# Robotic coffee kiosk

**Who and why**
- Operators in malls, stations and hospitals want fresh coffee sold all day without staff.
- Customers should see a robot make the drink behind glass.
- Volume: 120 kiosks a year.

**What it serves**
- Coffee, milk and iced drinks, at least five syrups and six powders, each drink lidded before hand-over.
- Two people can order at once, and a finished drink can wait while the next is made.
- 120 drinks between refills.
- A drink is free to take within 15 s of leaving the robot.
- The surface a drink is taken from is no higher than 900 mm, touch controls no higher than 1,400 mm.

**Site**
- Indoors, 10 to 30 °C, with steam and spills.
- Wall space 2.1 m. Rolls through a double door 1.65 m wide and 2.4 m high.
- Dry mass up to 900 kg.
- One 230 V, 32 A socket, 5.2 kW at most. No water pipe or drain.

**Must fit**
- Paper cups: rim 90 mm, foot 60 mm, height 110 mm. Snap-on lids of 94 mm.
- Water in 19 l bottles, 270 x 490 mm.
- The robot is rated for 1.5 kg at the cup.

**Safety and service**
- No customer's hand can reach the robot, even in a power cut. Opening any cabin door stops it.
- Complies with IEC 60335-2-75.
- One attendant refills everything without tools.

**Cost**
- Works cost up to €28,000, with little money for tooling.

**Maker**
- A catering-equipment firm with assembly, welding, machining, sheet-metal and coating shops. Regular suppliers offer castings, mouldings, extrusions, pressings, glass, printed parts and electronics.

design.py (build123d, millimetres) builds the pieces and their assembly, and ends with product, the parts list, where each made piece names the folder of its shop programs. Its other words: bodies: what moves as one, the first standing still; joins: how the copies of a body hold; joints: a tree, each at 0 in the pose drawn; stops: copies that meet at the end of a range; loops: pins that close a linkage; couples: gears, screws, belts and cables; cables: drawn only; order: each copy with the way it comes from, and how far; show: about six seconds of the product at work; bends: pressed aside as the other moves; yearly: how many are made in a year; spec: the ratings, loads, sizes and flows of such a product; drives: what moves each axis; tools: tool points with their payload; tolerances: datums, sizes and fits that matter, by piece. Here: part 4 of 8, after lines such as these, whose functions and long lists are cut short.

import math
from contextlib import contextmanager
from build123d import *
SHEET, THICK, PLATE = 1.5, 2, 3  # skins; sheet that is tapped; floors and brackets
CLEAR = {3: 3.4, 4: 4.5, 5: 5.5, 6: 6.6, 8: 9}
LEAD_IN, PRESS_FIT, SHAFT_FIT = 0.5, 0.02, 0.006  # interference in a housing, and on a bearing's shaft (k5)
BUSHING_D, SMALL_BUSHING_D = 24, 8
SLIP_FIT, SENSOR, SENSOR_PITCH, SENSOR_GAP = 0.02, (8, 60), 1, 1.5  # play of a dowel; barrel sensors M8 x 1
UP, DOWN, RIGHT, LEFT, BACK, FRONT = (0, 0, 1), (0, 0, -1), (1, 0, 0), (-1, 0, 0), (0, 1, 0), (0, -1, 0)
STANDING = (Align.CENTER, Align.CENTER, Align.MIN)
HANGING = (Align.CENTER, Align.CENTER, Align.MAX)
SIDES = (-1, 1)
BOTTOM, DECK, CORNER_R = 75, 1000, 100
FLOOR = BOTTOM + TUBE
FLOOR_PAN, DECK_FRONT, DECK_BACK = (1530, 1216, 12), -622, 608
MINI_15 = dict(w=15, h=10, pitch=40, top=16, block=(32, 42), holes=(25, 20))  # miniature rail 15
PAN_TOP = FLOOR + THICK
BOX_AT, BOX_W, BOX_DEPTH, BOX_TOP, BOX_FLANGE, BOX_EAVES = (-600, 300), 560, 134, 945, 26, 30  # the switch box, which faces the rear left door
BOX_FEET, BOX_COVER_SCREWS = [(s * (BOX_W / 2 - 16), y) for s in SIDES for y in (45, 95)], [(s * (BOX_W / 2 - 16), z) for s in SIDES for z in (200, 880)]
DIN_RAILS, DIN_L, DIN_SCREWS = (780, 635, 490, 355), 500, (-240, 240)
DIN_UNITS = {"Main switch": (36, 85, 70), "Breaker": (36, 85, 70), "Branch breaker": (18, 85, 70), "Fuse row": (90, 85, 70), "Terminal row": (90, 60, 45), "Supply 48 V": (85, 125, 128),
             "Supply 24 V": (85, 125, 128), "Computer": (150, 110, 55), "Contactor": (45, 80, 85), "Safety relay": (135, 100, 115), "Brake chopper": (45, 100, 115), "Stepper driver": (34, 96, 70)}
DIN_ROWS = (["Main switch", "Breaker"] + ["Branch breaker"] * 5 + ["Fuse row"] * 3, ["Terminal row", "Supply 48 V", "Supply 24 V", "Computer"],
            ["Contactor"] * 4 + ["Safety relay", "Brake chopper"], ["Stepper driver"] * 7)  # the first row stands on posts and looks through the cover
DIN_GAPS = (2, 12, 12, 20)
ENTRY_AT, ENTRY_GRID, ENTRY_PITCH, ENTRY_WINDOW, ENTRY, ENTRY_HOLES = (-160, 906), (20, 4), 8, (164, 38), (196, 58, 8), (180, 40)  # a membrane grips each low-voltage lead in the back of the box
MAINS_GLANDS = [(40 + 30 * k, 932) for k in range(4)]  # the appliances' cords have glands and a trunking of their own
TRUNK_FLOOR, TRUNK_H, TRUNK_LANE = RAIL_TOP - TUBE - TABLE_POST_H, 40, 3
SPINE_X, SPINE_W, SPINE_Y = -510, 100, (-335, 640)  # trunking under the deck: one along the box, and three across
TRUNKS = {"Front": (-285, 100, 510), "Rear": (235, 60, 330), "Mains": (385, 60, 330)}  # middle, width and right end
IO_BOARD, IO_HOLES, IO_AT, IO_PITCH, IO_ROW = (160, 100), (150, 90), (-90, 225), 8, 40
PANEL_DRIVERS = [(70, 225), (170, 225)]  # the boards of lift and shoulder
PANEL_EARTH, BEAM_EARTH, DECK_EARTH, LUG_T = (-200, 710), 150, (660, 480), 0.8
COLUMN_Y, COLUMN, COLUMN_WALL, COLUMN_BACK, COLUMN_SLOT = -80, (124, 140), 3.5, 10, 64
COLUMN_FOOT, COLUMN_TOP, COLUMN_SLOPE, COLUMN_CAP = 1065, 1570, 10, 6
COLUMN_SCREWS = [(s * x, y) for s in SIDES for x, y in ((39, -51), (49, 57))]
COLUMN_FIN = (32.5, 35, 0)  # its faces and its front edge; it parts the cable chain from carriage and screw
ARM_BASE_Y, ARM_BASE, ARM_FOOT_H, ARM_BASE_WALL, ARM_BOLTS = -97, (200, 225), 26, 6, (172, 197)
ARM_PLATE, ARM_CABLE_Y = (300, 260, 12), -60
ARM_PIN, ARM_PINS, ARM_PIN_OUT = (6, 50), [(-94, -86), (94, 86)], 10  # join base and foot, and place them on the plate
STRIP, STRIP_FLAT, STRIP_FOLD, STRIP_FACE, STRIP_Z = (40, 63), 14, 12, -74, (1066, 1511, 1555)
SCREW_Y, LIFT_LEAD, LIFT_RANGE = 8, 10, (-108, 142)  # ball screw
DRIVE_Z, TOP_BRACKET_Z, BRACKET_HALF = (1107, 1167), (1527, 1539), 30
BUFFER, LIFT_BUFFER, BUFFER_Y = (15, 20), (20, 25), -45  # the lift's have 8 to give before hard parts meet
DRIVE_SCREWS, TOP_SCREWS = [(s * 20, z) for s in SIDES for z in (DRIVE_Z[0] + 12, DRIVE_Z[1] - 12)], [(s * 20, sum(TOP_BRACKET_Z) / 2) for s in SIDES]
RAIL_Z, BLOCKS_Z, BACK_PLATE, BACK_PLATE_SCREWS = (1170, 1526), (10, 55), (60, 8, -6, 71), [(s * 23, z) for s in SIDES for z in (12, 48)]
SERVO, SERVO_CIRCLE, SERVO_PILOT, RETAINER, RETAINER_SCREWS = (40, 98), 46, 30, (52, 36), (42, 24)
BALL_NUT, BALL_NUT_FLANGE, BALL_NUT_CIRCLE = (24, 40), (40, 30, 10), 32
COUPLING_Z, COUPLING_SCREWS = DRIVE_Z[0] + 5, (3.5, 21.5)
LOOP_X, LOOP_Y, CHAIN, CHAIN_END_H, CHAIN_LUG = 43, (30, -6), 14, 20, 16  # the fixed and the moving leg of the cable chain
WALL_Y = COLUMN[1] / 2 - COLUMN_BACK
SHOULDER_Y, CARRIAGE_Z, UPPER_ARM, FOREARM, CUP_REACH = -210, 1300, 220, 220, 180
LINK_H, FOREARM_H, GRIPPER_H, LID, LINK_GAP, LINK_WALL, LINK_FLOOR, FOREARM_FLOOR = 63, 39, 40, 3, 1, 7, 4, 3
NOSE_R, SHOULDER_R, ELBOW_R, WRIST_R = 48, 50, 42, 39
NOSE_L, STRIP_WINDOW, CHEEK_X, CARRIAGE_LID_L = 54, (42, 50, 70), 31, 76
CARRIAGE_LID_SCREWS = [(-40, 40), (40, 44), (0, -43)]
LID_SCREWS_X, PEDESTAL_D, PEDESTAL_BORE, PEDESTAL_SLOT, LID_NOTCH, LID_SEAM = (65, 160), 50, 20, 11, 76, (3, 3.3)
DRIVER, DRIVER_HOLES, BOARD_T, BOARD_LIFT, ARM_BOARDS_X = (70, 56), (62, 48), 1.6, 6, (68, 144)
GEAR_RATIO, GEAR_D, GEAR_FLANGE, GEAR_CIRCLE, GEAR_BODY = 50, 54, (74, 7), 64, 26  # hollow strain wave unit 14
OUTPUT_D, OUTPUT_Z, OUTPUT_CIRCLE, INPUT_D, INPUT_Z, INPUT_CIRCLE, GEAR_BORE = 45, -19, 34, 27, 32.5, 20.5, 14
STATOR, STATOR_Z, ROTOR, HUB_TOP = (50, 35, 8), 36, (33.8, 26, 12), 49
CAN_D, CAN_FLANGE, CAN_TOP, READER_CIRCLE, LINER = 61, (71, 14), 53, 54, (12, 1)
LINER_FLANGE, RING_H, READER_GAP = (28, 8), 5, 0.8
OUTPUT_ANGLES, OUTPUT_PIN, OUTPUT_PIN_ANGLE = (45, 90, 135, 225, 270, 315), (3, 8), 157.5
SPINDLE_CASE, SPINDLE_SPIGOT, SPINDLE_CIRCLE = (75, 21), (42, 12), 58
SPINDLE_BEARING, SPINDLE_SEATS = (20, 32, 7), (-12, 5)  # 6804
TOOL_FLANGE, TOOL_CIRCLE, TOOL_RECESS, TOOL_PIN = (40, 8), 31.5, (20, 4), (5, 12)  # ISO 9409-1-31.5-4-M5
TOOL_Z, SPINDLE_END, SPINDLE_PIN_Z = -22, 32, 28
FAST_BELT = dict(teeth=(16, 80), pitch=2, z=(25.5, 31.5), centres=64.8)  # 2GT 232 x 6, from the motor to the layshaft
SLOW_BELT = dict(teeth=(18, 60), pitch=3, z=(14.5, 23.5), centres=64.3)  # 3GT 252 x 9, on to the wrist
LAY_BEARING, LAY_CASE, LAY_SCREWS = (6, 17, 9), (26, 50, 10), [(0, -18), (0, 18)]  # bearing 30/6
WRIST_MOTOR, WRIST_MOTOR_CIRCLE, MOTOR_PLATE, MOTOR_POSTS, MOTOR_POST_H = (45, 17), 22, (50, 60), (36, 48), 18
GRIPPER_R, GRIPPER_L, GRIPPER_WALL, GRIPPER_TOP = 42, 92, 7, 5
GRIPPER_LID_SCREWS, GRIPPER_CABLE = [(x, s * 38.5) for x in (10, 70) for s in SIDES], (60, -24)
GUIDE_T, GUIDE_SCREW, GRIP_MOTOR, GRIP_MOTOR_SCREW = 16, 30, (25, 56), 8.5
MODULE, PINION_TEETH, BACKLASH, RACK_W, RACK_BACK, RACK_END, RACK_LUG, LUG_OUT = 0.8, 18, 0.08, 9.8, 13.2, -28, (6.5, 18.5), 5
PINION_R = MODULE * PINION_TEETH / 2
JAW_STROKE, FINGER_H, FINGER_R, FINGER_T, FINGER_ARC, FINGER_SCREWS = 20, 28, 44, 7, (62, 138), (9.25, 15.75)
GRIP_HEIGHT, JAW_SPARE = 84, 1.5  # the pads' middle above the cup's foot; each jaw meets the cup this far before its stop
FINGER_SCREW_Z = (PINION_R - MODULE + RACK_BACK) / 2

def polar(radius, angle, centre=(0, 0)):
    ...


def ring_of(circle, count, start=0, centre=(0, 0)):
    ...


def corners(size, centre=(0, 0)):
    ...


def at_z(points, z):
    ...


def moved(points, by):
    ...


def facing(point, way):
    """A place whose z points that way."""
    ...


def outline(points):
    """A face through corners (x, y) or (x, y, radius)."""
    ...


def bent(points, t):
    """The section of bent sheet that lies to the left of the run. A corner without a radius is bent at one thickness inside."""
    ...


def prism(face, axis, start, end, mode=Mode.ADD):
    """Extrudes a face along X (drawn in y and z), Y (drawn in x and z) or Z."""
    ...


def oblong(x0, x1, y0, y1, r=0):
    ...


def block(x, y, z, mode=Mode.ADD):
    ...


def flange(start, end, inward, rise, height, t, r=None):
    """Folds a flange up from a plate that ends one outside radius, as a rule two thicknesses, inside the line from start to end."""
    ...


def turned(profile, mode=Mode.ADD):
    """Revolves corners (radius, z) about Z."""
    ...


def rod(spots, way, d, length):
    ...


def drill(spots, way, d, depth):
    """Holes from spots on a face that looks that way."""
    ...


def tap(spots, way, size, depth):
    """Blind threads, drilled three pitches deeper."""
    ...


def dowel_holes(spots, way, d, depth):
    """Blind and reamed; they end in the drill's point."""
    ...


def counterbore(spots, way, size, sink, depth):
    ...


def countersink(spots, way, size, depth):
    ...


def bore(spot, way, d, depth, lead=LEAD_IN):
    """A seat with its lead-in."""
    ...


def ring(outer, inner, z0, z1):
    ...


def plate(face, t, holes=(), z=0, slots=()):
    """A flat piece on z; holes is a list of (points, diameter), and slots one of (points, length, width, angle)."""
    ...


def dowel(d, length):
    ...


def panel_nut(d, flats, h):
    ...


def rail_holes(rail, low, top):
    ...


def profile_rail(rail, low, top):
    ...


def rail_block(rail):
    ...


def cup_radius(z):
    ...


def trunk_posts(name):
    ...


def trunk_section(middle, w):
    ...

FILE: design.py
def branch_trunking(name):
    """About its own middle line."""
    middle, w, end = TRUNKS[name]
    with BuildPart() as trunk:
        prism(trunk_section(0, w), "X", SPINE_X + SPINE_W / 2 + 1, end)
        drill(at_z(moved(trunk_posts(name), (0, -middle)), TRUNK_FLOOR), UP, CLEAR[5], THICK)
    return trunk.part


def make_wide_trunking():
    return branch_trunking("Front")


def make_narrow_trunking():
    return branch_trunking("Rear")


def din_places(row):
    """The middle of each unit along its rail."""
    widths = [DIN_UNITS[name][0] + DIN_GAPS[row] for name in DIN_ROWS[row]]
    return [sum(widths[:k]) + (w - sum(widths)) / 2 for k, w in enumerate(widths)]


def make_electrical_panel():
    """Back and sides of the switch box. Its back is on y = 0; the units hang on its +y face."""
    x, edge = BOX_W / 2, 2 * THICK
    with BuildPart() as panel:
        prism(bent([(-x, BOX_DEPTH - edge), (-x, 0), (x, 0), (x, BOX_DEPTH - edge)], THICK), "Z", PAN_TOP + edge, BOX_TOP)
        for s in SIDES:
            flange((s * x, BOX_DEPTH, PAN_TOP + 40), (s * x, BOX_DEPTH, BOX_TOP - 5), FRONT, (-s, 0, 0), BOX_FLANGE, THICK)
            flange((s * x, 35, PAN_TOP), (s * x, BOX_DEPTH - 10, PAN_TOP), UP, (-s, 0, 0), BOX_FLANGE, THICK)
        drill(at_z(BOX_FEET, PAN_TOP), DOWN, CLEAR[5], THICK)
        drill([(u, BOX_DEPTH, z) for u, z in BOX_COVER_SCREWS], BACK, 4, THICK)
        drill([(u, 0, z) for u in DIN_SCREWS for z in DIN_RAILS], FRONT, 5, THICK)
        with BuildSketch(Plane.XZ):
            with Locations(ENTRY_AT):
                RectangleRounded(*ENTRY_WINDOW, 3)
        extrude(amount=-THICK, mode=Mode.SUBTRACT)
        for spots, d in ((corners(ENTRY_HOLES, ENTRY_AT), 4), (MAINS_GLANDS, 16.2)):
            drill([(u, 0, z) for u, z in spots], FRONT, d, THICK)
        for holes, spot in [(IO_HOLES, IO_AT)] + [(DRIVER_HOLES, spot) for spot in PANEL_DRIVERS]:
            drill([(u, 0, z) for u, z in corners(holes, spot)], FRONT, 3, THICK)
        drill([(PANEL_EARTH[0], 0, PANEL_EARTH[1])], FRONT, CLEAR[5], THICK)
    return panel.part


def make_panel_cover():
    """Front and drip roof of the switch box; main switch, breakers and fuses are worked through its slot."""
    x, nose = din_places(0)[-1] + DIN_UNITS[DIN_ROWS[0][-1]][0] / 2 + 1.5, DIN_UNITS["Breaker"][1] / 2 - 12.5
    with BuildPart() as cover:
        prism(bent([(-BOX_EAVES, BOX_TOP), (BOX_DEPTH, BOX_TOP), (BOX_DEPTH, FLOOR + FLOOR_PAN[2] + 1)], SHEET), "X", -BOX_W / 2 - 4, BOX_W / 2 + 4)
        with BuildSketch(Plane.XZ.offset(-BOX_DEPTH)):
            add(oblong(-x, x, DIN_RAILS[0] - nose, DIN_RAILS[0] + nose, 1))
            with Locations((0, IO_AT[1]), (0, BOX_TOP - 65)):  # air comes in below, and leaves above
                with GridLocations(150, 12, 3, 6):
                    SlotOverall(130, 4)
        extrude(amount=-SHEET, mode=Mode.SUBTRACT)
        drill([(u, BOX_DEPTH, z) for u, z in BOX_COVER_SCREWS], FRONT, CLEAR[4], SHEET)
    return cover.part


LUG_END = (18, 0, 2.6)


def make_earth_lug():
    with BuildPart() as lug:
        add(plate(oblong(-5, 10, -5, 5, 4), LUG_T, [([(0, 0)], 5.3)]))
        rod([LUG_END], LEFT, 5, 10)
    return lug.part


def make_earth_nut():
    with BuildPart() as nut:
        with BuildSketch():
            RegularPolygon(4, 6, major_radius=False)
            Circle(2.5, mode=Mode.SUBTRACT)
        extrude(amount=4.7)
    return nut.part


def make_din_rail():
    """Top-hat rail 35 x 7.5 along X, its base on y = 0."""
    half = [(0, 13.5), (6.5, 13.5), (6.5, 17.5), (7.5, 17.5), (7.5, 12.5), (1, 12.5)]
    with BuildPart() as rail:
        prism(outline(half + [(y, -z) for y, z in half[::-1]]), "X", -DIN_L / 2, DIN_L / 2)
        drill([(x, 0, 0) for x in DIN_SCREWS], FRONT, CLEAR[5], 1)
    return rail.part


def din_unit(name):
    w, h, depth = DIN_UNITS[name]
    with BuildPart() as unit:
        prism(outline([(4, -h / 2), (depth - 10, -h / 2), (depth - 10, 14 - h / 2), (depth, 14 - h / 2), (depth, h / 2 - 14), (depth - 10, h / 2 - 14), (depth - 10, h / 2), (4, h / 2)]), "X", -w / 2, w / 2)
        block((-w / 2, w / 2), (6.45, 7.5), (-17.55, 17.55), Mode.SUBTRACT)  # its clip
        block((-w / 2, w / 2), (4, 6.5), (-16.75, 16.75), Mode.SUBTRACT)
        block((-w / 2, w / 2), (4, 26), (-20.5, -19), Mode.SUBTRACT)  # frees its springy arm
        block((-w / 2, w / 2), (7, 26), (-17.55, -16.75), Mode.SUBTRACT)
        count = max(int(w // 12), 2)
        drill([((k + 0.5) * w / count - w / 2, depth - 10, s * (h / 2 - 7)) for k in range(count) for s in SIDES], BACK, 5, 5)  # terminals
    return unit.part


def make_breaker():
    return din_unit("Breaker")


def make_main_switch():
    return din_unit("Main switch")


def make_brake_chopper():
    return din_unit("Brake chopper")


def make_terminal_row():
    return din_unit("Terminal row")


def make_branch_breaker():
    return din_unit("Branch breaker")


def make_fuse_row():
    return din_unit("Fuse row")


def make_contactor():
    return din_unit("Contactor")


def make_safety_relay():
    return din_unit("Safety relay")


def make_supply_48_v():
    return din_unit("Supply 48 V")


def make_supply_24_v():
    return din_unit("Supply 24 V")


def make_computer():
    return din_unit("Computer")


def make_stepper_driver():
    return din_unit("Stepper driver")


def circuit_board(size, holes):
    return plate(oblong(-size[0] / 2, size[0] / 2, -size[1] / 2, size[1] / 2), BOARD_T, [(corners(holes), 3.2)])


def io_socket(k):
    """Sixteen places along the upper edge, and sixteen along the lower."""
    return (7.75 - k % 16) * IO_PITCH, IO_ROW if k < 16 else -IO_ROW


def make_io_board():
    return circuit_board(IO_BOARD, IO_HOLES)


def make_driver_board():
    return circuit_board(DRIVER, DRIVER_HOLES)


def standoff(h):
    with BuildPart() as post:
        with BuildSketch():
            RegularPolygon(2.75, 6, major_radius=False)
        extrude(amount=h)
        rod([(0, 0, 0)], DOWN, 3, 3)
        drill([(0, 0, h)], UP, 3, 5.2)
    return post.part


def make_board_standoff():
    return standoff(BOARD_LIFT)


def make_motor_standoff():
    return standoff(MOTOR_POST_H)

# ---------------------------------------------------------------- Arm: base and column
def base_pocket(low, top):
    w, depth = ARM_BASE
    for x, y in ((w / 2 - 8, depth / 2 - 30), (w / 2 - 30, depth / 2 - 8)):
        prism(oblong(-x, x, -y, y, 10), "Z", low, top, Mode.SUBTRACT)


BASE_COLUMN_Y = COLUMN_Y - ARM_BASE_Y


def make_arm_foot():
    w, depth = ARM_BASE
    with BuildPart() as foot:
        prism(oblong(-w / 2 - 2, w / 2 + 2, -depth / 2 - 2, depth / 2 + 2, 12), "Z", 0, ARM_FOOT_H)
        chamfer(foot.faces().sort_by(Axis.Z)[-1].edges(), 1)
        base_pocket(ARM_BASE_WALL, ARM_FOOT_H)
        drill(at_z(corners(ARM_BOLTS), ARM_FOOT_H), UP, CLEAR[8], ARM_FOOT_H)
        drill([(0, ARM_CABLE_Y, ARM_BASE_WALL)], UP, BUSHING_D + 4, ARM_BASE_WALL)
        drill(at_z(ARM_PINS, ARM_FOOT_H), UP, ARM_PIN[0] - PRESS_FIT, ARM_FOOT_H)
    return foot.part


def make_arm_base():
    (w, depth), h = ARM_BASE, COLUMN_FOOT - DECK - ARM_FOOT_H
    with BuildPart() as base:
        prism(oblong(-w / 2, w / 2, -depth / 2, depth / 2, 10), "Z", 0, h)
        chamfer(base.faces().sort_by(Axis.Z)[-1].edges(), 2)
        base_pocket(0, h - ARM_BASE_WALL)
        prism(oblong(-50, 50, BASE_COLUMN_Y - 24, BASE_COLUMN_Y + 40, 10), "Z", 0, h, Mode.SUBTRACT)  # for the motor and the cable
        counterbore(at_z(corners(ARM_BOLTS), h), UP, 8, 9, h)
        drill(at_z(moved(COLUMN_SCREWS, (0, BASE_COLUMN_Y)), h), UP, CLEAR[5], ARM_BASE_WALL)
        dowel_holes(at_z(ARM_PINS, 0), DOWN, ARM_PIN[0] - PRESS_FIT, 17)
        drill([(LOOP_X, BASE_COLUMN_Y + LOOP_Y[0] + CHAIN_LUG, h)], UP, 3, ARM_BASE_WALL)
    return base.part


def make_arm_pin():
    return dowel(*ARM_PIN)


def make_chain_end():
    with BuildPart() as end:
        Box(CHAIN, CHAIN, CHAIN_END_H, align=STANDING)
        add(plate(oblong(0, CHAIN_LUG + 3.5, -3.5, 3.5, 3), 3, [([(CHAIN_LUG, 0)], CLEAR[3])]))
        Box(CHAIN - 3, CHAIN - 3, CHAIN_END_H, align=STANDING, mode=Mode.SUBTRACT)
    return end.part


def column_skin():
    x, y = COLUMN[0] / 2, COLUMN[1] / 2
    return [(COLUMN_SLOT / 2 + 6, -y, 5), (x, -15, 60), (x, y, 25)]


def column_section():
    x, y, slot = COLUMN[0] / 2 - COLUMN_WALL, COLUMN[1] / 2, COLUMN_SLOT / 2
    half = [(slot, -y, 1), *column_skin()]
    inner, outer, tip = COLUMN_FIN
    room = [(slot, -44, 2), (45.5, -44, 2), (x, -14, 30), (x, 38, 4), (39, WALL_Y - 2, 2), (outer, WALL_Y - 2, 2), (outer, tip, 1), (inner, tip, 1), (inner, WALL_Y, 1)]
    mirrored = lambda run: [(-u, v, r) for u, v, r in run]
    return outline(half + mirrored(half)[::-1] + mirrored(room) + room[::-1])


CAP_PLACE = Pos(0, 0, COLUMN_TOP) * Rot(COLUMN_SLOPE, 0, 0)
STRETCH = 1 / math.cos(math.radians(COLUMN_SLOPE))
CAP_SCREWS = [(x, y * STRETCH) for x, y in COLUMN_SCREWS]
LIFT_RAIL_SCREWS = rail_holes(MINI_15, *RAIL_Z)


def make_column():
    back = COLUMN[1] / 2
    with BuildPart() as column:
        prism(column_section(), "Z", COLUMN_FOOT, COLUMN_TOP + 20)
        split(bisect_by=Plane(CAP_PLACE), keep=Keep.BOTTOM)
        tap(at_z(COLUMN_SCREWS, COLUMN_FOOT), DOWN, 5, 12)
        tap([tuple((CAP_PLACE * Pos(x, y, 0)).position) for x, y in CAP_SCREWS], tuple(Plane(CAP_PLACE).z_dir), 3, 7)
        drill([(0, back, z) for z in LIFT_RAIL_SCREWS], BACK, 3, COLUMN_BACK)
        drill([(x, back, z) for x, z in DRIVE_SCREWS], BACK, CLEAR[5], COLUMN_BACK)
        drill([(x, back, z) for x, z in TOP_SCREWS], BACK, CLEAR[4], COLUMN_BACK)
    return column.part


def make_column_cap():
    half = [(x, y * STRETCH, r) for x, y, r in column_skin()]
    with BuildPart() as cap:
        prism(outline(half + [(-x, y, r) for x, y, r in half[::-1]]), "Z", 0, COLUMN_CAP)
        chamfer(cap.faces().sort_by(Axis.Z)[-1].edges(), 2)
        countersink(at_z(CAP_SCREWS, COLUMN_CAP), UP, 3, COLUMN_CAP)
    return cap.part


STRIP_SCREWS = (sum(DRIVE_Z) / 2, sum(TOP_BRACKET_Z) / 2)


def make_cover_strip():
    (narrow, wide), (low, neck, top), x = STRIP, STRIP_Z, STRIP_FLAT / 2
    with BuildPart() as strip:
        for w, z0, z1 in ((narrow, low, neck), (wide, neck, top)):
            back = (w / 2 - x) * math.tan(math.radians(STRIP_FOLD))
            prism(bent([(-w / 2, back), (-x, 0), (x, 0), (w / 2, back)], SHEET), "Z", z0, z1)
        drill([(0, 0, z) for z in STRIP_SCREWS], FRONT, CLEAR[3], SHEET)
    return strip.part


def bracket_plan(groove=False):
    """Fills the column's middle from the back wall to the cover strip; the groove passes the rail."""
    x, nose = BRACKET_HALF, STRIP_FACE + SHEET
    half = [(5.5, nose, 1), (x, nose + 22, 8), (x, WALL_Y, 1)] + [(9, WALL_Y), (9, WALL_Y - 13, 6.5)] * groove
    return outline(half + [(-p[0], *p[1:]) for p in half[::-1]])


SERVO_SCREWS = ring_of(SERVO_CIRCLE, 4, 45, (0, SCREW_Y))


def make_drive_block():
    low, top = DRIVE_Z
    with BuildPart() as part:
        prism(bracket_plan(True), "Z", low, top)
        bore((0, SCREW_Y, top), UP, 26 - PRESS_FIT, 16)
        drill([(0, SCREW_Y, top)], UP, 22, top - low)
        bore((0, SCREW_Y, low), DOWN, SERVO_PILOT + 0.05, 3)
        tap(at_z(SERVO_SCREWS, low), DOWN, 4, 9)
        tap(at_z(corners(RETAINER_SCREWS, (0, SCREW_Y)), top), UP, 3, 7)
        tap([(0, BUFFER_Y, top)], UP, 4, 9)
        tap([(x, WALL_Y, z) for x, z in DRIVE_SCREWS], BACK, 5, 11)
        tap([(0, STRIP_FACE + SHEET, STRIP_SCREWS[0])], FRONT, 3, 7)
        drill([(BRACKET_HALF, SCREW_Y, COUPLING_Z + z) for z in COUPLING_SCREWS], RIGHT, 6, BRACKET_HALF)  # reach the coupling's screws
    return part.part


def make_top_bracket():
    low, top = TOP_BRACKET_Z
    with BuildPart() as part:
        prism(bracket_plan(), "Z", low, top)
        bore((0, SCREW_Y, top), UP, 22 - PRESS_FIT, 7)
        drill([(0, SCREW_Y, top)], UP, 18, top - low)
        drill([(0, BUFFER_Y, top)], UP, 4, top - low)
        tap([(x, WALL_Y, z) for x, z in TOP_SCREWS], BACK, 4, 11)
        tap([(0, STRIP_FACE + SHEET, STRIP_SCREWS[1])], FRONT, 3, 7)
    return part.part


def make_retainer():
    w, depth = RETAINER
    return plate(oblong(-w / 2, w / 2, -depth / 2, depth / 2, 3), PLATE, [([(0, 0)], 22), (corners(RETAINER_SCREWS), CLEAR[3])])


def rubber_buffer(d, h):
    with BuildPart() as buffer:
        turned([(0, -8), (2, -8), (2, 0), (d / 2, 0), (d / 2, h, 2), (0, h)])
    return buffer.part


def make_buffer():
    return rubber_buffer(*BUFFER)


def make_lift_buffer():
    return rubber_buffer(*LIFT_BUFFER)


BALL_SCREW_L = TOP_BRACKET_Z[1] - 7 - DRIVE_Z[1]


def make_ball_screw():
    thrust, seat = (10 + SHAFT_FIT) / 2, (8 + SHAFT_FIT) / 2
    groove = BALL_SCREW_L + 7
    with BuildPart() as screw:
        turned([(0, -41), (4, -41), (4, -26), (5, -26), (5, -15.9), (thrust, -15.9), (thrust, 0), (6, 0), (6, BALL_SCREW_L), (seat, BALL_SCREW_L), (seat, groove), (3.8, groove), (3.8, groove + 0.9), (seat, groove + 0.9), (seat, groove + 3), (0, groove + 3)])
    return screw.part


def make_ball_nut():
    (d, length), (wide, flats, t) = BALL_NUT, BALL_NUT_FLANGE
    with BuildPart() as nut:
        with BuildSketch():
            Circle(wide / 2)
            Rectangle(wide, flats, mode=Mode.INTERSECT)
        extrude(amount=-t)
        Cylinder(d / 2 - 0.01, length - t, align=STANDING)
        Hole(6.02)
        drill(at_z(ring_of(BALL_NUT_CIRCLE, 4, 45), 0), UP, CLEAR[4], t)
    return nut.part


def make_lock_nut():
    return panel_nut(10, 16, 7)


def make_coupling():
    with BuildPart() as coupling:
        add(ring(19, 8, 0, 25))
        for z in (7, 17):
            turned([(6, z), (9.5, z), (9.5, z + 1), (6, z + 1)], Mode.SUBTRACT)
        drill([(9.5, 0, z) for z in COUPLING_SCREWS], RIGHT, 4, 9.5)
    return coupling.part


def make_lift_motor():
    size, length = SERVO
    with BuildPart() as motor:
        prism(oblong(-size / 2, size / 2, -size / 2, size / 2, 2), "Z", -length, 0)
        screws = ring_of(SERVO_CIRCLE, 4, 45)
        drill(at_z(screws, -length), DOWN, 12, length - 6)
        drill(at_z(screws, 0), UP, CLEAR[4], 6)
        rod([(0, 0, 0)], UP, SERVO_PILOT, 2.5)
        drill([(0, 0, 2.5)], UP, 8.1, 40)
        block((-7, 7), (-size / 2 - 8, -size / 2), (20 - length, 38 - length))  # plug
    return motor.part


def make_lift_motor_shaft():
    with BuildPart() as shaft:
        rod([(0, 0, -37.4)], UP, 8, 55.4)
    return shaft.part


def bearing_ring(size, inner):
    d, outer, w = size
    split_d = d + 0.32 * (outer - d)
    return ring(split_d, d, 0, w) if inner else ring(outer, split_d + 0.1, 0, w)


def make_thrust_bearing_inner():
    return bearing_ring((10, 26, 16), True)


def make_thrust_bearing_outer():
    return bearing_ring((10, 26, 16), False)


def make_top_bearing_inner():
    return bearing_ring((8, 22, 7), True)


def make_top_bearing_outer():
    return bearing_ring((8, 22, 7), False)


def make_spindle_bearing_inner():
    return bearing_ring(SPINDLE_BEARING, True)


def make_spindle_bearing_outer():
    return bearing_ring(SPINDLE_BEARING, False)


def make_lift_rail():
    return profile_rail(MINI_15, *RAIL_Z)


def make_lift_block():
    return rail_block(MINI_15)


# ---------------------------------------------------------------- Carriage, about the shoulder's axis with its underside on z = 0
CARRIAGE_SCREW_Y = COLUMN_Y + SCREW_Y - SHOULDER_Y
CARRIAGE_BACK = COLUMN_Y + WALL_Y - MINI_15["top"] - BACK_PLATE[1] - SHOULDER_Y
BLOCK_SCREWS = [spot for z in BLOCKS_Z for spot in corners(MINI_15["holes"], (0, z))]
CARRIAGE_CABLE_X = (STRIP_WINDOW[0] / 2 + CHEEK_X) / 2


def make_back_plate():
    w, t, low, top = BACK_PLATE
    with BuildPart() as part:
        prism(oblong(-w / 2, w / 2, low, top, 3), "Y", 0, t)
        counterbore([(x, 0, z) for x, z in BLOCK_SCREWS], FRONT, 3, 3.5, t)
        drill([(x, 0, z) for x, z in BACK_PLATE_SCREWS], FRONT, CLEAR[5], t)
    return part.part


def carriage_plan(back):
    half = [(NOSE_R, -NOSE_R, NOSE_R), (NOSE_R, NOSE_L, 6), (CHEEK_X, NOSE_L, 5.2), (CHEEK_X, back, 2)]
    w, y0, y1 = STRIP_WINDOW
    return outline(half + [(-x, y, r) for x, y, r in half[::-1]]) - oblong(-w / 2, w / 2, y0, y1, 5.2)


def gear_seat(x):
    """The bore and bolt circle for a joint module in a link's floor."""
    bore((x, 0, 0), DOWN, GEAR_D + 0.02, LINK_FLOOR)
    drill(at_z(ring_of(GEAR_CIRCLE, 8, 0, (x, 0)), 0), DOWN, CLEAR[3], LINK_FLOOR)


def make_carriage():
    top = LINK_H - LID
    with BuildPart() as carriage:
        prism(carriage_plan(CARRIAGE_BACK), "Z", 0, top)
        drill([(0, 0, top)], UP, 2 * NOSE_R - 20, top - LINK_FLOOR)
        gear_seat(0)
        prism(oblong(CARRIAGE_CABLE_X - 3.2, CARRIAGE_CABLE_X + 3.2, 15, 112, 3.15), "Z", top - 8, top, Mode.SUBTRACT)  # cable way
        prism(oblong(-24, CHEEK_X + 10, 97, 119, 5.2), "Z", 20, top, Mode.SUBTRACT)
        bore((0, CARRIAGE_SCREW_Y, 0), DOWN, BALL_NUT[0] + 0.04, top)
        tap(at_z(ring_of(BALL_NUT_CIRCLE, 4, 45, (0, CARRIAGE_SCREW_Y)), 0), DOWN, 4, 9)
        tap([(x, CARRIAGE_BACK, z) for x, z in BACK_PLATE_SCREWS], BACK, 5, 10)
        tap(at_z([*CARRIAGE_LID_SCREWS, (LOOP_X - CHAIN_LUG, COLUMN_Y + LOOP_Y[1] - SHOULDER_Y)], top), UP, 3, 7)
    return carriage.part


def lid(face, screws):
    with BuildPart() as part:
        prism(face, "Z", 0, LID)
        chamfer(part.faces().sort_by(Axis.Z)[-1].outer_wire().edges(), 1)
        countersink(at_z(screws, LID), UP, 3, LID)
    return part.part


def make_carriage_lid():
    return lid(carriage_plan(CARRIAGE_LID_L), CARRIAGE_LID_SCREWS)


# ---------------------------------------------------------------- Links: along X from the joint that carries them, the underside on z = 0
def hull(r0, r1, length):
    lean = math.degrees(math.acos((r0 - r1) / length))
    a, b = polar(r0, lean), polar(r1, lean, (length, 0))
    with BuildSketch() as sketch:
        with BuildLine():
            Line(b, a)
            ThreePointArc(a, (-r0, 0), (a[0], -a[1]))
            Line((a[0], -a[1]), (b[0], -b[1]))
            ThreePointArc((b[0], -b[1]), (length + r1, 0), b)
        make_face()
    return sketch.sketch.face()


def lid_screws(r0, r1, length):
    return [(x, s * (r0 + (r1 - r0) * x / length - LINK_WALL / 2 - 0.7)) for x in LID_SCREWS_X for s in SIDES]


UPPER_ARM_SHAPE, FOREARM_SHAPE = (SHOULDER_R, ELBOW_R, UPPER_ARM), (ELBOW_R, WRIST_R, FOREARM)
OUTPUT_SCREWS = [polar(OUTPUT_CIRCLE / 2, a) for a in OUTPUT_ANGLES]
OUTPUT_GRIP, OUTPUT_PIN_AT = 12, polar(OUTPUT_CIRCLE / 2, OUTPUT_PIN_ANGLE)
ARM_BOARD_SCREWS = [spot for x in ARM_BOARDS_X for spot in corners(DRIVER_HOLES, (x, 0))]
LAYSHAFT_X = FOREARM - SLOW_BELT["centres"]
WRIST_MOTOR_X = LAYSHAFT_X - FAST_BELT["centres"]


def link(shape, h, floor):
    """A tub with a pedestal that is screwed to the output of the joint above it."""
    r0, r1, length = shape
    top, seat = h - LID, h + LINK_GAP + OUTPUT_Z
    with BuildPart() as tub:
        prism(hull(*shape), "Z", 0, h)
        chamfer(tub.faces().sort_by(Axis.Z)[0].edges(), 1.5)
        block((LID_SEAM[0], length + r1), (-r0, r0), (top, h), Mode.SUBTRACT)  # for the lid
        prism(hull(r0 - LINK_WALL - 0.5, r1 - LINK_WALL - 0.5, length), "Z", floor, top, Mode.SUBTRACT)
        drill([(0, 0, h)], UP, 2 * r0 - 7, h - floor)
        drill([(length, 0, top)], UP, 2 * r1 - 9, top - floor)
        rod([(0, 0, floor)], UP, PEDESTAL_D, seat + 0.8 - floor)
        bore((0, 0, seat + 0.8), UP, OUTPUT_D + 0.05, 0.8, 0.3)  # pilot
        drill([(0, 0, seat)], UP, LINER_FLANGE[0] + 0.05, LINER_FLANGE[1])
        dowel_holes([(*OUTPUT_PIN_AT, seat)], UP, OUTPUT_PIN[0] - PRESS_FIT, 6)
        drill([(0, 0, seat)], UP, PEDESTAL_BORE, seat - floor)
        block((0, PEDESTAL_D), (-PEDESTAL_SLOT / 2, PEDESTAL_SLOT / 2), (floor, seat + 1), Mode.SUBTRACT)  # cable way
        counterbore(at_z(OUTPUT_SCREWS, 0), DOWN, 3, seat - OUTPUT_GRIP, seat)
        tap(at_z(lid_screws(*shape), top), UP, 3, 7)
    return tub.part


def make_upper_arm():
    with BuildPart() as arm:
        add(link(UPPER_ARM_SHAPE, LINK_H, LINK_FLOOR))
        gear_seat(UPPER_ARM)
        drill(at_z(ARM_BOARD_SCREWS, 0), DOWN, 3, LINK_FLOOR)
    return arm.part


def make_forearm():
    with BuildPart() as arm:
        add(link(FOREARM_SHAPE, FOREARM_H, FOREARM_FLOOR))
        drill([(0, 0, 0)], DOWN, 12, FOREARM_FLOOR)  # M12 x 1 for the tool socket
        bore((FOREARM, 0, 0), DOWN, SPINDLE_SPIGOT[0] + 0.05, FOREARM_FLOOR)
        drill(at_z(ring_of(SPINDLE_CIRCLE, 4, 45, (FOREARM, 0)), 0), DOWN, CLEAR[4], FOREARM_FLOOR)
        drill(at_z(corners(MOTOR_POSTS, (WRIST_MOTOR_X, 0)), 0), DOWN, 3, FOREARM_FLOOR)
        drill(at_z(moved(LAY_SCREWS, (LAYSHAFT_X, 0)), 0), DOWN, CLEAR[5], FOREARM_FLOOR)  # wide, to tension the slow belt
    return arm.part


def make_output_pin():
    return dowel(*OUTPUT_PIN)


def link_lid(shape):
    """Is forked at the joint, so that it slides off while the link stays on."""
    with BuildSketch() as plan:
        add(hull(*shape))
        Circle(LID_NOTCH / 2, mode=Mode.SUBTRACT)
        split(bisect_by=Plane.YZ.offset(LID_SEAM[1]))
    return lid(plan.face(), lid_screws(*shape))


def make_upper_arm_lid():
    return link_lid(UPPER_ARM_SHAPE)


def make_forearm_lid():
    return link_lid(FOREARM_SHAPE)


def make_tool_socket():
    with BuildPart() as socket:
        turned([(0, FOREARM_FLOOR), (6, FOREARM_FLOOR), (6, 0), (11, 0), (11, -6), (6, -6), (6, -14), (0, -14)])
    return socket.part


def make_tool_plug():
    with BuildPart() as plug:
        turned([(0, -14), (6, -14), (6, -7), (10, -7), (10, -22), (8, -24), (8, -38), (4, -42), (0, -42)])
    return plug.part


# ---------------------------------------------------------------- Joint module
INPUT_SCREWS, READER_SCREWS = ring_of(INPUT_CIRCLE, 3), ring_of(READER_CIRCLE, 3, 60)


def make_reducer_housing():
    d, t = GEAR_FLANGE
    with BuildPart() as housing:
        turned([(9.45, GEAR_BODY), (GEAR_D / 2 - 0.8, GEAR_BODY), (GEAR_D / 2, GEAR_BODY - 0.8), (GEAR_D / 2, 0), (d / 2, 0), (d / 2, -t), (GEAR_D / 2, -t),
                (GEAR_D / 2, OUTPUT_Z + 1), (OUTPUT_D / 2 + 0.45, OUTPUT_Z + 1), (OUTPUT_D / 2 + 0.45, -2), (9.45, -2)])
        drill(at_z(ring_of(GEAR_CIRCLE, 8), 0), UP, 3.5, t)
    return housing.part


def make_reducer_output():
    with BuildPart() as output:
        add(ring(OUTPUT_D, 18.9, OUTPUT_Z, -2.3))
        drill(at_z(ring_of(OUTPUT_CIRCLE, 8), OUTPUT_Z), DOWN, 3, 4.5)
        drill([(*OUTPUT_PIN_AT, OUTPUT_Z)], DOWN, OUTPUT_PIN[0] + SLIP_FIT, 4.5)
    return output.part


def make_reducer_input():
    with BuildPart() as shaft:
        turned([(GEAR_BORE / 2, OUTPUT_Z - 1), (9, OUTPUT_Z - 1), (9, GEAR_BODY + 0.4), (INPUT_D / 2, GEAR_BODY + 0.4), (INPUT_D / 2, INPUT_Z), (GEAR_BORE / 2, INPUT_Z)])
        drill(at_z(ring_of(INPUT_CIRCLE, 6), INPUT_Z), UP, 3, 4.5)
    return shaft.part


STATOR_TOP = STATOR_Z + STATOR[2]
CAN_PROFILE = [(GEAR_D / 2 + 0.01 + LEAD_IN, LINK_FLOOR), (CAN_FLANGE[0] / 2, LINK_FLOOR), (CAN_FLANGE[0] / 2, CAN_FLANGE[1]), (CAN_D / 2, CAN_FLANGE[1], 1), (CAN_D / 2, CAN_TOP),
               (STATOR[0] / 2 - 1.2, CAN_TOP), (STATOR[0] / 2 - 1.2, STATOR_TOP), (STATOR[0] / 2 + 0.03, STATOR_TOP), (STATOR[0] / 2 + 0.03, GEAR_BODY + 3),
               (GEAR_D / 2 + 0.01, GEAR_BODY + 1), (GEAR_D / 2 + 0.01, LINK_FLOOR + LEAD_IN)]


def make_motor_housing():
    with BuildPart() as can:
        turned(CAN_PROFILE)
        tap(at_z(ring_of(GEAR_CIRCLE, 8), LINK_FLOOR), DOWN, 3, 6)
        tap(at_z(READER_SCREWS, CAN_TOP), UP, 3, 5.5)
    return can.part


def make_stator():
    d, gap, stack = STATOR
    with BuildPart() as stator:
        add(ring(d, gap, STATOR_Z, STATOR_TOP))
        for z in (STATOR_Z - 4, STATOR_TOP):  # end windings
            with Locations((0, 0, z)):
                with PolarLocations(21, 18):
                    Box(4.2, 5.6, 4, align=STANDING)
    return stator.part


def make_rotor():
    d, inner, length = ROTOR
    with BuildPart() as rotor:
        add(ring(d, inner, STATOR_Z - 2, STATOR_Z - 2 + length))
        with Locations((0, 0, STATOR_Z - 2)):
            with PolarLocations(d / 2, 20):
                Box(3, 0.5, length, align=STANDING, mode=Mode.SUBTRACT)
    return rotor.part


HUB_PROFILE = [(INPUT_D / 2 + 0.02, INPUT_Z - 2.5), (15.5, INPUT_Z - 2.5), (15.5, STATOR_Z - 2), (ROTOR[1] / 2 - 0.02, STATOR_Z - 2), (ROTOR[1] / 2 - 0.02, HUB_TOP - LEAD_IN),
               (ROTOR[1] / 2 - 0.02 - LEAD_IN, HUB_TOP), (GEAR_BORE / 2, HUB_TOP), (GEAR_BORE / 2, INPUT_Z), (INPUT_D / 2 + 0.02, INPUT_Z)]


def make_rotor_hub():
    with BuildPart() as hub:
        turned(HUB_PROFILE)
        drill(at_z(INPUT_SCREWS, HUB_TOP), UP, 3.2, HUB_TOP - INPUT_Z)
    return hub.part


ROTOR_TOP = STATOR_Z - 2 + ROTOR[2]


def make_encoder_ring():
    """The hub centres it; above the hub it stands clear of the screws' heads."""
    with BuildPart() as scale:
        add(ring(33, ROTOR[1], ROTOR_TOP, ROTOR_TOP + RING_H))
        drill([(0, 0, HUB_TOP - LEAD_IN)], DOWN, ROTOR[1] + 2, RING_H)
    return scale.part


def make_encoder_reader():
    with BuildPart() as reader:
        add(ring(CAN_D, GEAR_BORE, CAN_TOP, CAN_TOP + BOARD_T))
        block((14, 20), (-4, 4), (ROTOR_TOP + RING_H + READER_GAP, CAN_TOP))  # its sensor
        drill(at_z(READER_SCREWS, CAN_TOP + BOARD_T), UP, 3.2, BOARD_T)
        drill([(0, -21, CAN_TOP + BOARD_T)], UP, 6, BOARD_T)  # for the motor's leads
    return reader.part


LINER_LOW = OUTPUT_Z - LINER_FLANGE[1]
LINER_FLANGE_PROFILE = [((LINER[0] + 0.04) / 2, LINER_LOW), (LINER_FLANGE[0] / 2 - LEAD_IN, LINER_LOW), (LINER_FLANGE[0] / 2, LINER_LOW + LEAD_IN), (LINER_FLANGE[0] / 2, OUTPUT_Z),
                        (10, OUTPUT_Z), (10, OUTPUT_Z - 2), ((LINER[0] + 0.04) / 2, OUTPUT_Z - 2)]


def make_liner_flange():
    """Is clamped between the link and the reducer's output, and carries the liner."""
    with BuildPart() as flange_ring:
        turned(LINER_FLANGE_PROFILE)
    return flange_ring.part


def make_cable_liner():
    d, wall = LINER
    with BuildPart() as liner:
        revolve(Plane.XZ * oblong(d / 2 - wall, d / 2, LINER_LOW, CAN_TOP + BOARD_T, 0.4), Axis.Z)
    return liner.part


# ---------------------------------------------------------------- Spindle and wrist drive
def spindle_case_profile():
    (d, h), (spigot, high), (_, seat, w), (low, upper) = SPINDLE_CASE, SPINDLE_SPIGOT, SPINDLE_BEARING, SPINDLE_SEATS
    recess, r, c = TOOL_FLANGE[0] / 2 + 2, (seat - PRESS_FIT) / 2, LEAD_IN
    return [(recess, -h), (d / 2 - 1, -h), (d / 2, 1 - h), (d / 2, 0), (spigot / 2, 0), (spigot / 2, high - c), (spigot / 2 - c, high), (r + c, high), (r, high - c),
            (r, upper), (r - 2, upper), (r - 2, low + w), (r, low + w), (r, low + c), (r + c, low), (recess, low)]


def make_spindle_case():
    with BuildPart() as case:
        turned(spindle_case_profile())
        tap(at_z(ring_of(SPINDLE_CIRCLE, 4, 45), 0), UP, 4, 9)
    return case.part


CIRCLIP_Z = SPINDLE_SEATS[1] + SPINDLE_BEARING[2]


def spindle_profile():
    r, (d, t), c, low = (SPINDLE_BEARING[0] + SHAFT_FIT) / 2, TOOL_FLANGE, LEAD_IN, SPINDLE_SEATS[0]
    recess, floor = (TOOL_RECESS[0] + SLIP_FIT) / 2, TOOL_Z + TOOL_RECESS[1]
    return [(0, floor), (recess, floor), (recess, TOOL_Z + c), (recess + c, TOOL_Z), (d / 2, TOOL_Z), (d / 2, TOOL_Z + t), (r + 1.5, TOOL_Z + t), (r + 1.5, low), (r, low),
            (r, CIRCLIP_Z), (r - 0.5, CIRCLIP_Z), (r - 0.5, CIRCLIP_Z + 1.3), (r, CIRCLIP_Z + 1.3), (r, SPINDLE_END - c), (r - c, SPINDLE_END), (0, SPINDLE_END)]


def make_spindle():
    with BuildPart() as spindle:
        turned(spindle_profile())
        drill([(0, 0, SPINDLE_END)], UP, 8, 21.7)
        drill([(0, 0, SPINDLE_END)], UP, 7.8, 22.2)
        drill(at_z(ring_of(TOOL_CIRCLE, 4, 45), TOOL_Z), DOWN, 5, TOOL_FLANGE[1])
        drill([(TOOL_CIRCLE / 2, 0, TOOL_Z)], DOWN, TOOL_PIN[0] + SLIP_FIT, TOOL_FLANGE[1])
        tap([(0, 0, TOOL_Z + TOOL_RECESS[1])], DOWN, 6, 10)  # for a turret's tie rod
        r = (SPINDLE_BEARING[0] + SHAFT_FIT) / 2
        drill([(-r, 0, SPINDLE_PIN_Z)], LEFT, 4, r)
    return spindle.part


def make_centring_sleeve():
    r, h, c = TOOL_RECESS[0] / 2, TOOL_RECESS[1], LEAD_IN
    with BuildPart() as sleeve:
        turned([(r - 3, -h), (r - c, -h), (r, c - h), (r, h - c), (r - c, h), (r - 3, h)])
    return sleeve.part


def make_tool_pin():
    return dowel(*TOOL_PIN)


def circlip(outer, groove, t):
    with BuildPart() as clip:
        add(ring(outer, groove, 0, t))
        block((0, outer), (-groove / 13, groove / 13), (0, t), Mode.SUBTRACT)
    return clip.part


def make_circlip():
    return circlip(23.4, 19, 1.2)


def make_small_circlip():
    return circlip(10.6, 7.6, 0.8)


def pulley_r(belt, k):
    return belt["pitch"] * (belt["teeth"][k] / math.pi / 2 - 1 / 8)


MOTOR_SHAFT, SHAFT_FLAT, BOND = 4, 1.5, 0.04  # the small motors' shafts, their flats from the axis, and the play for retaining compound


def flatted(play=0, d=MOTOR_SHAFT):
    with BuildSketch() as section:
        Circle((d + play) / 2)
        with Locations((SHAFT_FLAT + (d - MOTOR_SHAFT + play) / 2, 0)):
            Rectangle(d, d, align=(Align.MIN, Align.CENTER), mode=Mode.SUBTRACT)
    return section.face()


def motor_shaft(low, flat, top, d=MOTOR_SHAFT):
    with BuildPart() as shaft:
        rod([(0, 0, low)], UP, d, flat - low)
        prism(flatted(0, d), "Z", flat, top)
    return shaft.part


def pulley(belt, k, seat):
    """The small (0) or the large (1) pulley of a belt; seat is the section of its bore."""
    r, (low, top), pitch = pulley_r(belt, k), belt["z"], belt["pitch"]
    with BuildPart() as part:
        turned([(0, low - 1), (r + 2, low - 1), (r + 2, low - 0.3), (r, low - 0.3), (r, top + 0.3), (r + 2, top + 0.3), (r + 2, top + 1), (0, top + 1)])
        with Locations((0, 0, low - 0.3)):
            with PolarLocations(r - 0.1 * pitch, belt["teeth"][k]):
                Cylinder(0.275 * pitch, top - low + 0.6, align=STANDING, mode=Mode.SUBTRACT)
        prism(seat, "Z", low - 1, top + 1, Mode.SUBTRACT)
    return part.part


def make_wrist_pulley():
    seat = SPINDLE_BEARING[0] + SLIP_FIT
    with BuildPart() as part:
        add(pulley(SLOW_BELT, 1, Face(Wire.make_circle(seat / 2))))
        add(ring(30, seat, SLOW_BELT["z"][1] + 1, SPINDLE_END))
        drill([(-15, 0, SPINDLE_PIN_Z)], LEFT, 4, 7)
    return part.part


def make_small_lay_pulley():
    return pulley(SLOW_BELT, 0, flatted(BOND, LAY_BEARING[0]))


def make_large_lay_pulley():
    return pulley(FAST_BELT, 1, flatted(BOND, LAY_BEARING[0]))


def make_motor_pulley():
    return pulley(FAST_BELT, 0, flatted(BOND))


def timing_belt(belt):
    small, large, back = pulley_r(belt, 0), pulley_r(belt, 1), 0.35 * belt["pitch"]
    with BuildPart() as part:
        prism(hull(large + back, small + back, belt["centres"]) - hull(large + 0.02, small + 0.02, belt["centres"]), "Z", *belt["z"])
    return part.part


def make_belt():
    return timing_belt(FAST_BELT)


def make_wrist_belt():
    return timing_belt(SLOW_BELT)


LAY_SEAT = FOREARM_FLOOR + LAY_CASE[2] - LAY_BEARING[2]


def make_layshaft():
    return motor_shaft(LAY_SEAT, SLOW_BELT["z"][0] - 1, FAST_BELT["z"][1] + 1, LAY_BEARING[0] + SHAFT_FIT)


def make_layshaft_case():
    (w, length, h), (_, seat, depth) = LAY_CASE, LAY_BEARING
    with BuildPart() as case:
        prism(oblong(-w / 2, w / 2, -length / 2, length / 2, 4), "Z", 0, h)
        bore((0, 0, h), UP, seat - PRESS_FIT, depth)
        drill([(0, 0, h)], UP, seat - 3, h)
        drill(at_z(LAY_SCREWS, h), UP, 4, h)
    return case.part


def make_lay_bearing_inner():
    return bearing_ring(LAY_BEARING, True)


def make_lay_bearing_outer():
    return bearing_ring(LAY_BEARING, False)


def make_motor_plate():
    w, depth = MOTOR_PLATE
    with BuildPart() as part:
        with BuildSketch():
            RectangleRounded(w, depth, 3)
            Circle(6, mode=Mode.SUBTRACT)
            with PolarLocations(WRIST_MOTOR_CIRCLE / 2, 3):
                Circle(CLEAR[3] / 2, mode=Mode.SUBTRACT)
            with GridLocations(*MOTOR_POSTS, 2, 2):  # slots to tension the belt
                SlotOverall(CLEAR[3] + 2, CLEAR[3], mode=Mode.SUBTRACT)
        extrude(amount=THICK)
    return part.part


def make_wrist_motor():
    d, h = WRIST_MOTOR
    with BuildPart() as motor:
        Cylinder(d / 2, h, align=HANGING)
        drill([(0, 0, 0)], UP, 4.1, h - 2)
        drill(at_z(ring_of(WRIST_MOTOR_CIRCLE, 3), 0), UP, 3, 5)
    return motor.part


def make_wrist_motor_shaft():
    return motor_shaft(2.1 - WRIST_MOTOR[1], FAST_BELT["z"][0] - 1 - FOREARM_FLOOR - MOTOR_POST_H, 11.5)


# ---------------------------------------------------------------- Gripper. Guide, pinion and racks lie across the motor's axis: x across, y up, z toward the cup.
def gripper_plan(less=0):
    r, x = GRIPPER_R - less, GRIPPER_L - less
    return outline([(-r, -r, r), (x, -r, 7 if less else 2), (x, r, 7 if less else 2), (-r, r, r)])

def make_gripper_body():
    low = LID - GRIPPER_H
    with BuildPart() as body:
        prism(gripper_plan(), "Z", low, 0)
        chamfer(body.faces().sort_by(Axis.Z)[-1].edges(), 1)
        prism(gripper_plan(GRIPPER_WALL), "Z", low, -GRIPPER_TOP, Mode.SUBTRACT)
        block((GRIPPER_L - 20, GRIPPER_L), (-14, 14), (low, -GRIPPER_TOP), Mode.SUBTRACT)  # for the motor
        bore((0, 0, 0), UP, TOOL_RECESS[0] + SLIP_FIT, GRIPPER_TOP)
        drill([(TOOL_CIRCLE / 2, 0, 0)], UP, TOOL_PIN[0] + SLIP_FIT, GRIPPER_TOP)
        drill(at_z(ring_of(TOOL_CIRCLE, 4, 45), 0), UP, CLEAR[5], GRIPPER_TOP)
        tap(at_z(GRIPPER_LID_SCREWS, low), DOWN, 3, 7)
        drill([(GRIPPER_L, s * (GUIDE_SCREW - 6), -GRIPPER_H / 2) for s in SIDES], RIGHT, 4, GRIPPER_WALL)
    return body.part


def make_gripper_lid():
    with BuildPart() as part:
        add(lid(gripper_plan(), GRIPPER_LID_SCREWS))
        drill([(GRIPPER_CABLE[0], -GRIPPER_CABLE[1], LID)], UP, SMALL_BUSHING_D, LID)
    return part.part


GUIDE_SCREWS = [(s * (GUIDE_SCREW - 6), 0) for s in SIDES]
GRIP_MOTOR_SCREWS = [(s * GRIP_MOTOR_SCREW, 0) for s in SIDES]
RACK_TIP = PINION_R - MODULE
RACK_FLOOR = GUIDE_T - RACK_W - 0.2


def make_jaw_guide():
    with BuildPart() as guide:
        prism(oblong(-GRIPPER_R, GRIPPER_R, -GRIPPER_H / 2, GRIPPER_H / 2, 2), "Z", 0, GUIDE_T)
        for s in SIDES:
            block((-GRIPPER_R, GRIPPER_R), sorted((s * (RACK_TIP - 0.05), s * (RACK_BACK + 0.05))), (RACK_FLOOR, GUIDE_T), Mode.SUBTRACT)
        block((-15, 15), (-RACK_TIP, RACK_TIP), (RACK_FLOOR, GUIDE_T), Mode.SUBTRACT)
        drill([(0, 0, RACK_FLOOR)], UP, 7.1, RACK_FLOOR)
        countersink(at_z(GRIP_MOTOR_SCREWS, RACK_FLOOR), UP, 3, RACK_FLOOR)
        drill(at_z(GUIDE_SCREWS, GUIDE_T), UP, CLEAR[4], GUIDE_T)
    return guide.part


def make_guide_plate():
    with BuildPart() as part:
        with BuildSketch():
            RectangleRounded(2 * GRIPPER_R, GRIPPER_H, 2)
            for turn in (0, 180):
                add(Rot(0, 0, turn) * oblong(RACK_LUG[0], RACK_LUG[1] + JAW_STROKE, RACK_TIP - 0.3, RACK_BACK + 0.3), mode=Mode.SUBTRACT)
            with Locations(*GUIDE_SCREWS):
                Circle(CLEAR[4] / 2, mode=Mode.SUBTRACT)
        extrude(amount=THICK)
    return part.part


def make_grip_motor():
    d, length = GRIP_MOTOR
    with BuildPart() as motor:
        Cylinder(d / 2, length, align=HANGING)
        rod([(0, 0, 0)], UP, 7, 2.5)
        drill([(0, 0, 2.5)], UP, 4.1, 15)
        drill(at_z(GRIP_MOTOR_SCREWS, 0), UP, 3, 5)
    return motor.part


def make_grip_motor_shaft():
    return motor_shaft(-12.4, *PINION_Z)


PINION_Z = (RACK_FLOOR + 0.4, GUIDE_T - 0.4)


def make_pinion():
    pressure = math.radians(20)
    base, root, tip = PINION_R * math.cos(pressure), PINION_R - 1.25 * MODULE, PINION_R + MODULE
    involute = lambda r: math.tan(math.acos(base / r)) - math.acos(base / r)
    half = lambda r: math.degrees((math.pi * MODULE / 2 - BACKLASH) / (2 * PINION_R) + involute(PINION_R) - involute(max(r, base)))
    radii = [base + (tip - base) * k / 4 for k in range(5)]
    with BuildPart() as pinion:
        with BuildSketch(Plane.XY.offset(PINION_Z[0])):
            with BuildLine():
                for k in range(PINION_TEETH):
                    middle, following = 360 * k / PINION_TEETH, 360 * (k + 1) / PINION_TEETH
                    for s in SIDES:
                        Line(polar(root, middle + s * half(root)), polar(base, middle + s * half(base)))
                        Spline(*[polar(r, middle + s * half(r)) for r in radii])
                    Line(polar(tip, middle - half(tip)), polar(tip, middle + half(tip)))
                    Line(polar(root, middle + half(root)), polar(root, following - half(root)))
            make_face()
            add(flatted(BOND), mode=Mode.SUBTRACT)
        extrude(amount=PINION_Z[1] - PINION_Z[0])
    return pinion.part


RACK_PITCH = math.pi * MODULE
RACK_GAPS = [(k + 0.5) * RACK_PITCH for k in range(-11, 2)]


def make_rack(toothed=True):
    low, slope = RACK_FLOOR + 0.1, math.tan(math.radians(20))
    half = lambda y: (math.pi * MODULE / 2 + BACKLASH) / 2 - (y - PINION_R) * slope
    root = PINION_R + 1.25 * MODULE
    with BuildPart() as rack:
        block((RACK_END, RACK_LUG[1]), (RACK_TIP, RACK_BACK), (low, low + RACK_W))
        block(RACK_LUG, (RACK_TIP, RACK_BACK), (low, GUIDE_T + LUG_OUT))
        for x in RACK_GAPS * toothed:
            prism(outline([(x - half(RACK_TIP), RACK_TIP), (x + half(RACK_TIP), RACK_TIP), (x + half(root), root), (x - half(root), root)]), "Z", low, low + RACK_W, Mode.SUBTRACT)
        tap([(x, FINGER_SCREW_Z, GUIDE_T + LUG_OUT) for x in FINGER_SCREWS], UP, 3, 7)
    return rack.part


FINGER_FOOT, CRADLE_AT = GRIPPER_L + GUIDE_T + LUG_OUT, (CUP_REACH, -JAW_SPARE)


def cradle(inner, outer, arc):
    """A part of a ring about the cup's axis."""
    centre, middle = CRADLE_AT, sum(arc) / 2
    with BuildSketch() as sketch:
        with BuildLine():
            for r in (inner, outer):
                ThreePointArc(*[polar(r, a, centre) for a in (arc[0], middle, arc[1])])
            for a in arc:
                Line(polar(inner, a, centre), polar(outer, a, centre))
        make_face()
    return sketch.sketch.face()


def make_finger():
    """In the gripper's plan, about the motor's height."""
    r, centre = FINGER_R, CRADLE_AT
    heel, back = polar(r, FINGER_ARC[1], centre), polar(r + FINGER_T, 115, centre)
    with BuildPart() as finger:
        with BuildSketch(Plane.XY.offset(-FINGER_H / 2)):
            add(cradle(r, r + FINGER_T, FINGER_ARC))
            add(outline([(FINGER_FOOT, 5), (FINGER_FOOT + 7, 5), (FINGER_FOOT + 7, heel[1], 6), heel, polar(r + 2, 125, centre), back, (FINGER_FOOT, heel[1] + 3, 3)]))
        extrude(amount=FINGER_H)
        drill([(FINGER_FOOT, y, FINGER_SCREW_Z) for y in FINGER_SCREWS], LEFT, CLEAR[3], 7)
    return finger.part


def make_finger_pad():
    """A wedge that lies on the cup's cone over its whole height."""
    h, back, (start, end) = FINGER_H / 2 - 2, FINGER_R - 0.02, FINGER_ARC
    section = outline([(cup_radius(GRIP_HEIGHT - h), -h), (back, -h), (back, h), (cup_radius(GRIP_HEIGHT + h), h)])
    with BuildPart() as pad:
        revolve(Pos(*CRADLE_AT) * Rot(0, 0, start + 2) * (Plane.XZ * section), Axis((*CRADLE_AT, 0), UP), end - start - 6)
    return pad.part


# ---------------------------------------------------------------- Screws: the origin is on the face that bears on the work
HEADS = {"ISO4762": {3: (5.5, 3), 4: (7, 4), 5: (8.5, 5), 6: (10, 6), 8: (13, 8)}, "ISO7380": {3: (5.7, 1.65), 4: (7.6, 2.2), 5: (9.5, 2.75), 6: (10.5, 3.3)}}
KEYS = {"ISO4762": {3: 2.5, 4: 3, 5: 4, 6: 5, 8: 6}, "ISO7380": {3: 2, 4: 2.5, 5: 3, 6: 4}, "ISO10642": {3: 2}, "ISO4026": {4: 2}}
SCREW_NAMES = {"ISO4762": "Cap screw", "ISO7380": "Button screw", "ISO10642": "Flush screw", "ISO4026": "Set screw"}


def make_screw(standard, size, length):
    r = size / 2
    shank = [(0, -length), (r - 0.3, -length), (r, 0.3 - length)]
    if standard in HEADS:
        d, h = HEADS[standard][size]
        head = [(r, 0), (d / 2, 0), (d / 2, h - 0.3), (d / 2 - 0.3, h)] if standard == "ISO4762" else [(r, 0), (d / 2, 0), (d / 2, 0.2 * h), (0.41 * d, 0.65 * h), (0.24 * d, h)]
    else:
        h, head = 0, [(r, -0.62 * size), (1.12 * size, 0)] if standard == "ISO10642" else [(r, 0)]
    with BuildPart() as screw:
        turned(shank + head + [(0, h)])
        with BuildSketch(Plane.XY.offset(h)):
            RegularPolygon(KEYS[standard][size] / 2, 6, major_radius=False)
        extrude(amount=-0.4 * size, mode=Mode.SUBTRACT)
    return screw.part


# ================================================================ Where each piece goes, and in what order
PLACES, BODIES, JOINS, JOINTS, STOPS, LOOPS, COUPLES, DRIVES, BENDS, ORDER, FASTENERS = {}, {"frame": []}, [], [], [], [], [], [], [], [], {}
bench = {"place": Location(), "body": "frame", "steps": ORDER}
HERE, HALF_TURN, OVER, ON_EDGE = Location(), Rot(0, 0, 180), Rot(180, 0, 0), Rot(90, 0, 0)
HANDS = {-1: "left", 1: "right"}


def point(spot):
    return [round(v, 3) for v in (bench["place"] * Pos(*spot)).position]


def heading(way):
    return [round(v, 6) for v in (Rot(*bench["place"].orientation) * Pos(*way)).position]


def across(x, y=0, z=0):
    """The place of a plate that is drawn in y and z."""
    return Plane(origin=(x, y, z), x_dir=BACK, z_dir=RIGHT).location


def each(spots, z, then=HERE):
    return [Pos(x, y, z) * then for x, y in spots]


def route(way, travel, path):
    return {"path": [heading(move) for move in path]} if path else {"from": heading(way), "travel": travel}


@contextmanager
def within(place=HERE, body=None):
    before = {key: bench[key] for key in ("place", "body")}
    bench.update(place=bench["place"] * place, body=body or bench["body"])
    yield
    bench.update(before)


@contextmanager
def group(name, way=UP, travel=60, path=None, **words):
    """Is built aside, and then comes in as one."""
    outer, bench["steps"] = bench["steps"], []
    yield
    outer += [{"group": name, "steps": bench["steps"]}, {"put": ["@" + name], **route(way, travel, path), **words}]
    bench["steps"] = outer


def put(piece, *places, way=UP, travel=60, path=None, body=None, too=False, **words):
    """Places copies as one step; too: in the step before."""
    copies = []
    for place in places or [HERE]:
        PLACES.setdefault(piece, []).append(bench["place"] * place)
        copies.append(f"{piece}-{len(PLACES[piece])}")
    BODIES.setdefault(body or bench["body"], []).extend(copies)
    if too:
        bench["steps"][-1]["put"] += copies
    else:
        bench["steps"].append({"put": list(copies), **(words or route(way, travel, path))})
    return copies


def join(kind, copies, *others):
    """Joins each of the copies to each of the others."""
    JOINS.extend([a, b, kind] for a in copies for other in others for b in other)
    return copies


def pair(kind, copies, others):
    JOINS.extend([a, b, kind] for a, b in zip(copies, others))
    return copies


def screws(kind, size, length, spots, way, body=None, travel=None, path=None):
    """Those in the arm, the slides and the turrets go in with thread locker."""
    standard = next(key for key, name in SCREW_NAMES.items() if name.lower().startswith(kind))
    name = f"{SCREW_NAMES[standard]} M{size}x{length}"
    FASTENERS[name] = {"bought": f"{standard} M{size}x{length}"}
    return put(name, *[facing(spot, way) for spot in spots], way=way, travel=travel or length + 2, path=path, body=body)


def line_holes(piece, *places, size="Bushing", **words):
    """Presses bushings into its cable holes."""
    join("press", put(size, *places, **words), piece)


def earth(place, nut=True):
    """A ring lug under a screw of its own, which has a nut where it passes through sheet."""
    with within(place):
        put("Earth lug", travel=80)
        screws("button", 5, 12 if nut else 6, [(0, 0, LUG_T)], UP, travel=80)
        if nut:
            put("Earth nut", Pos(0, 0, -THICK) * OVER, way=DOWN, travel=80)
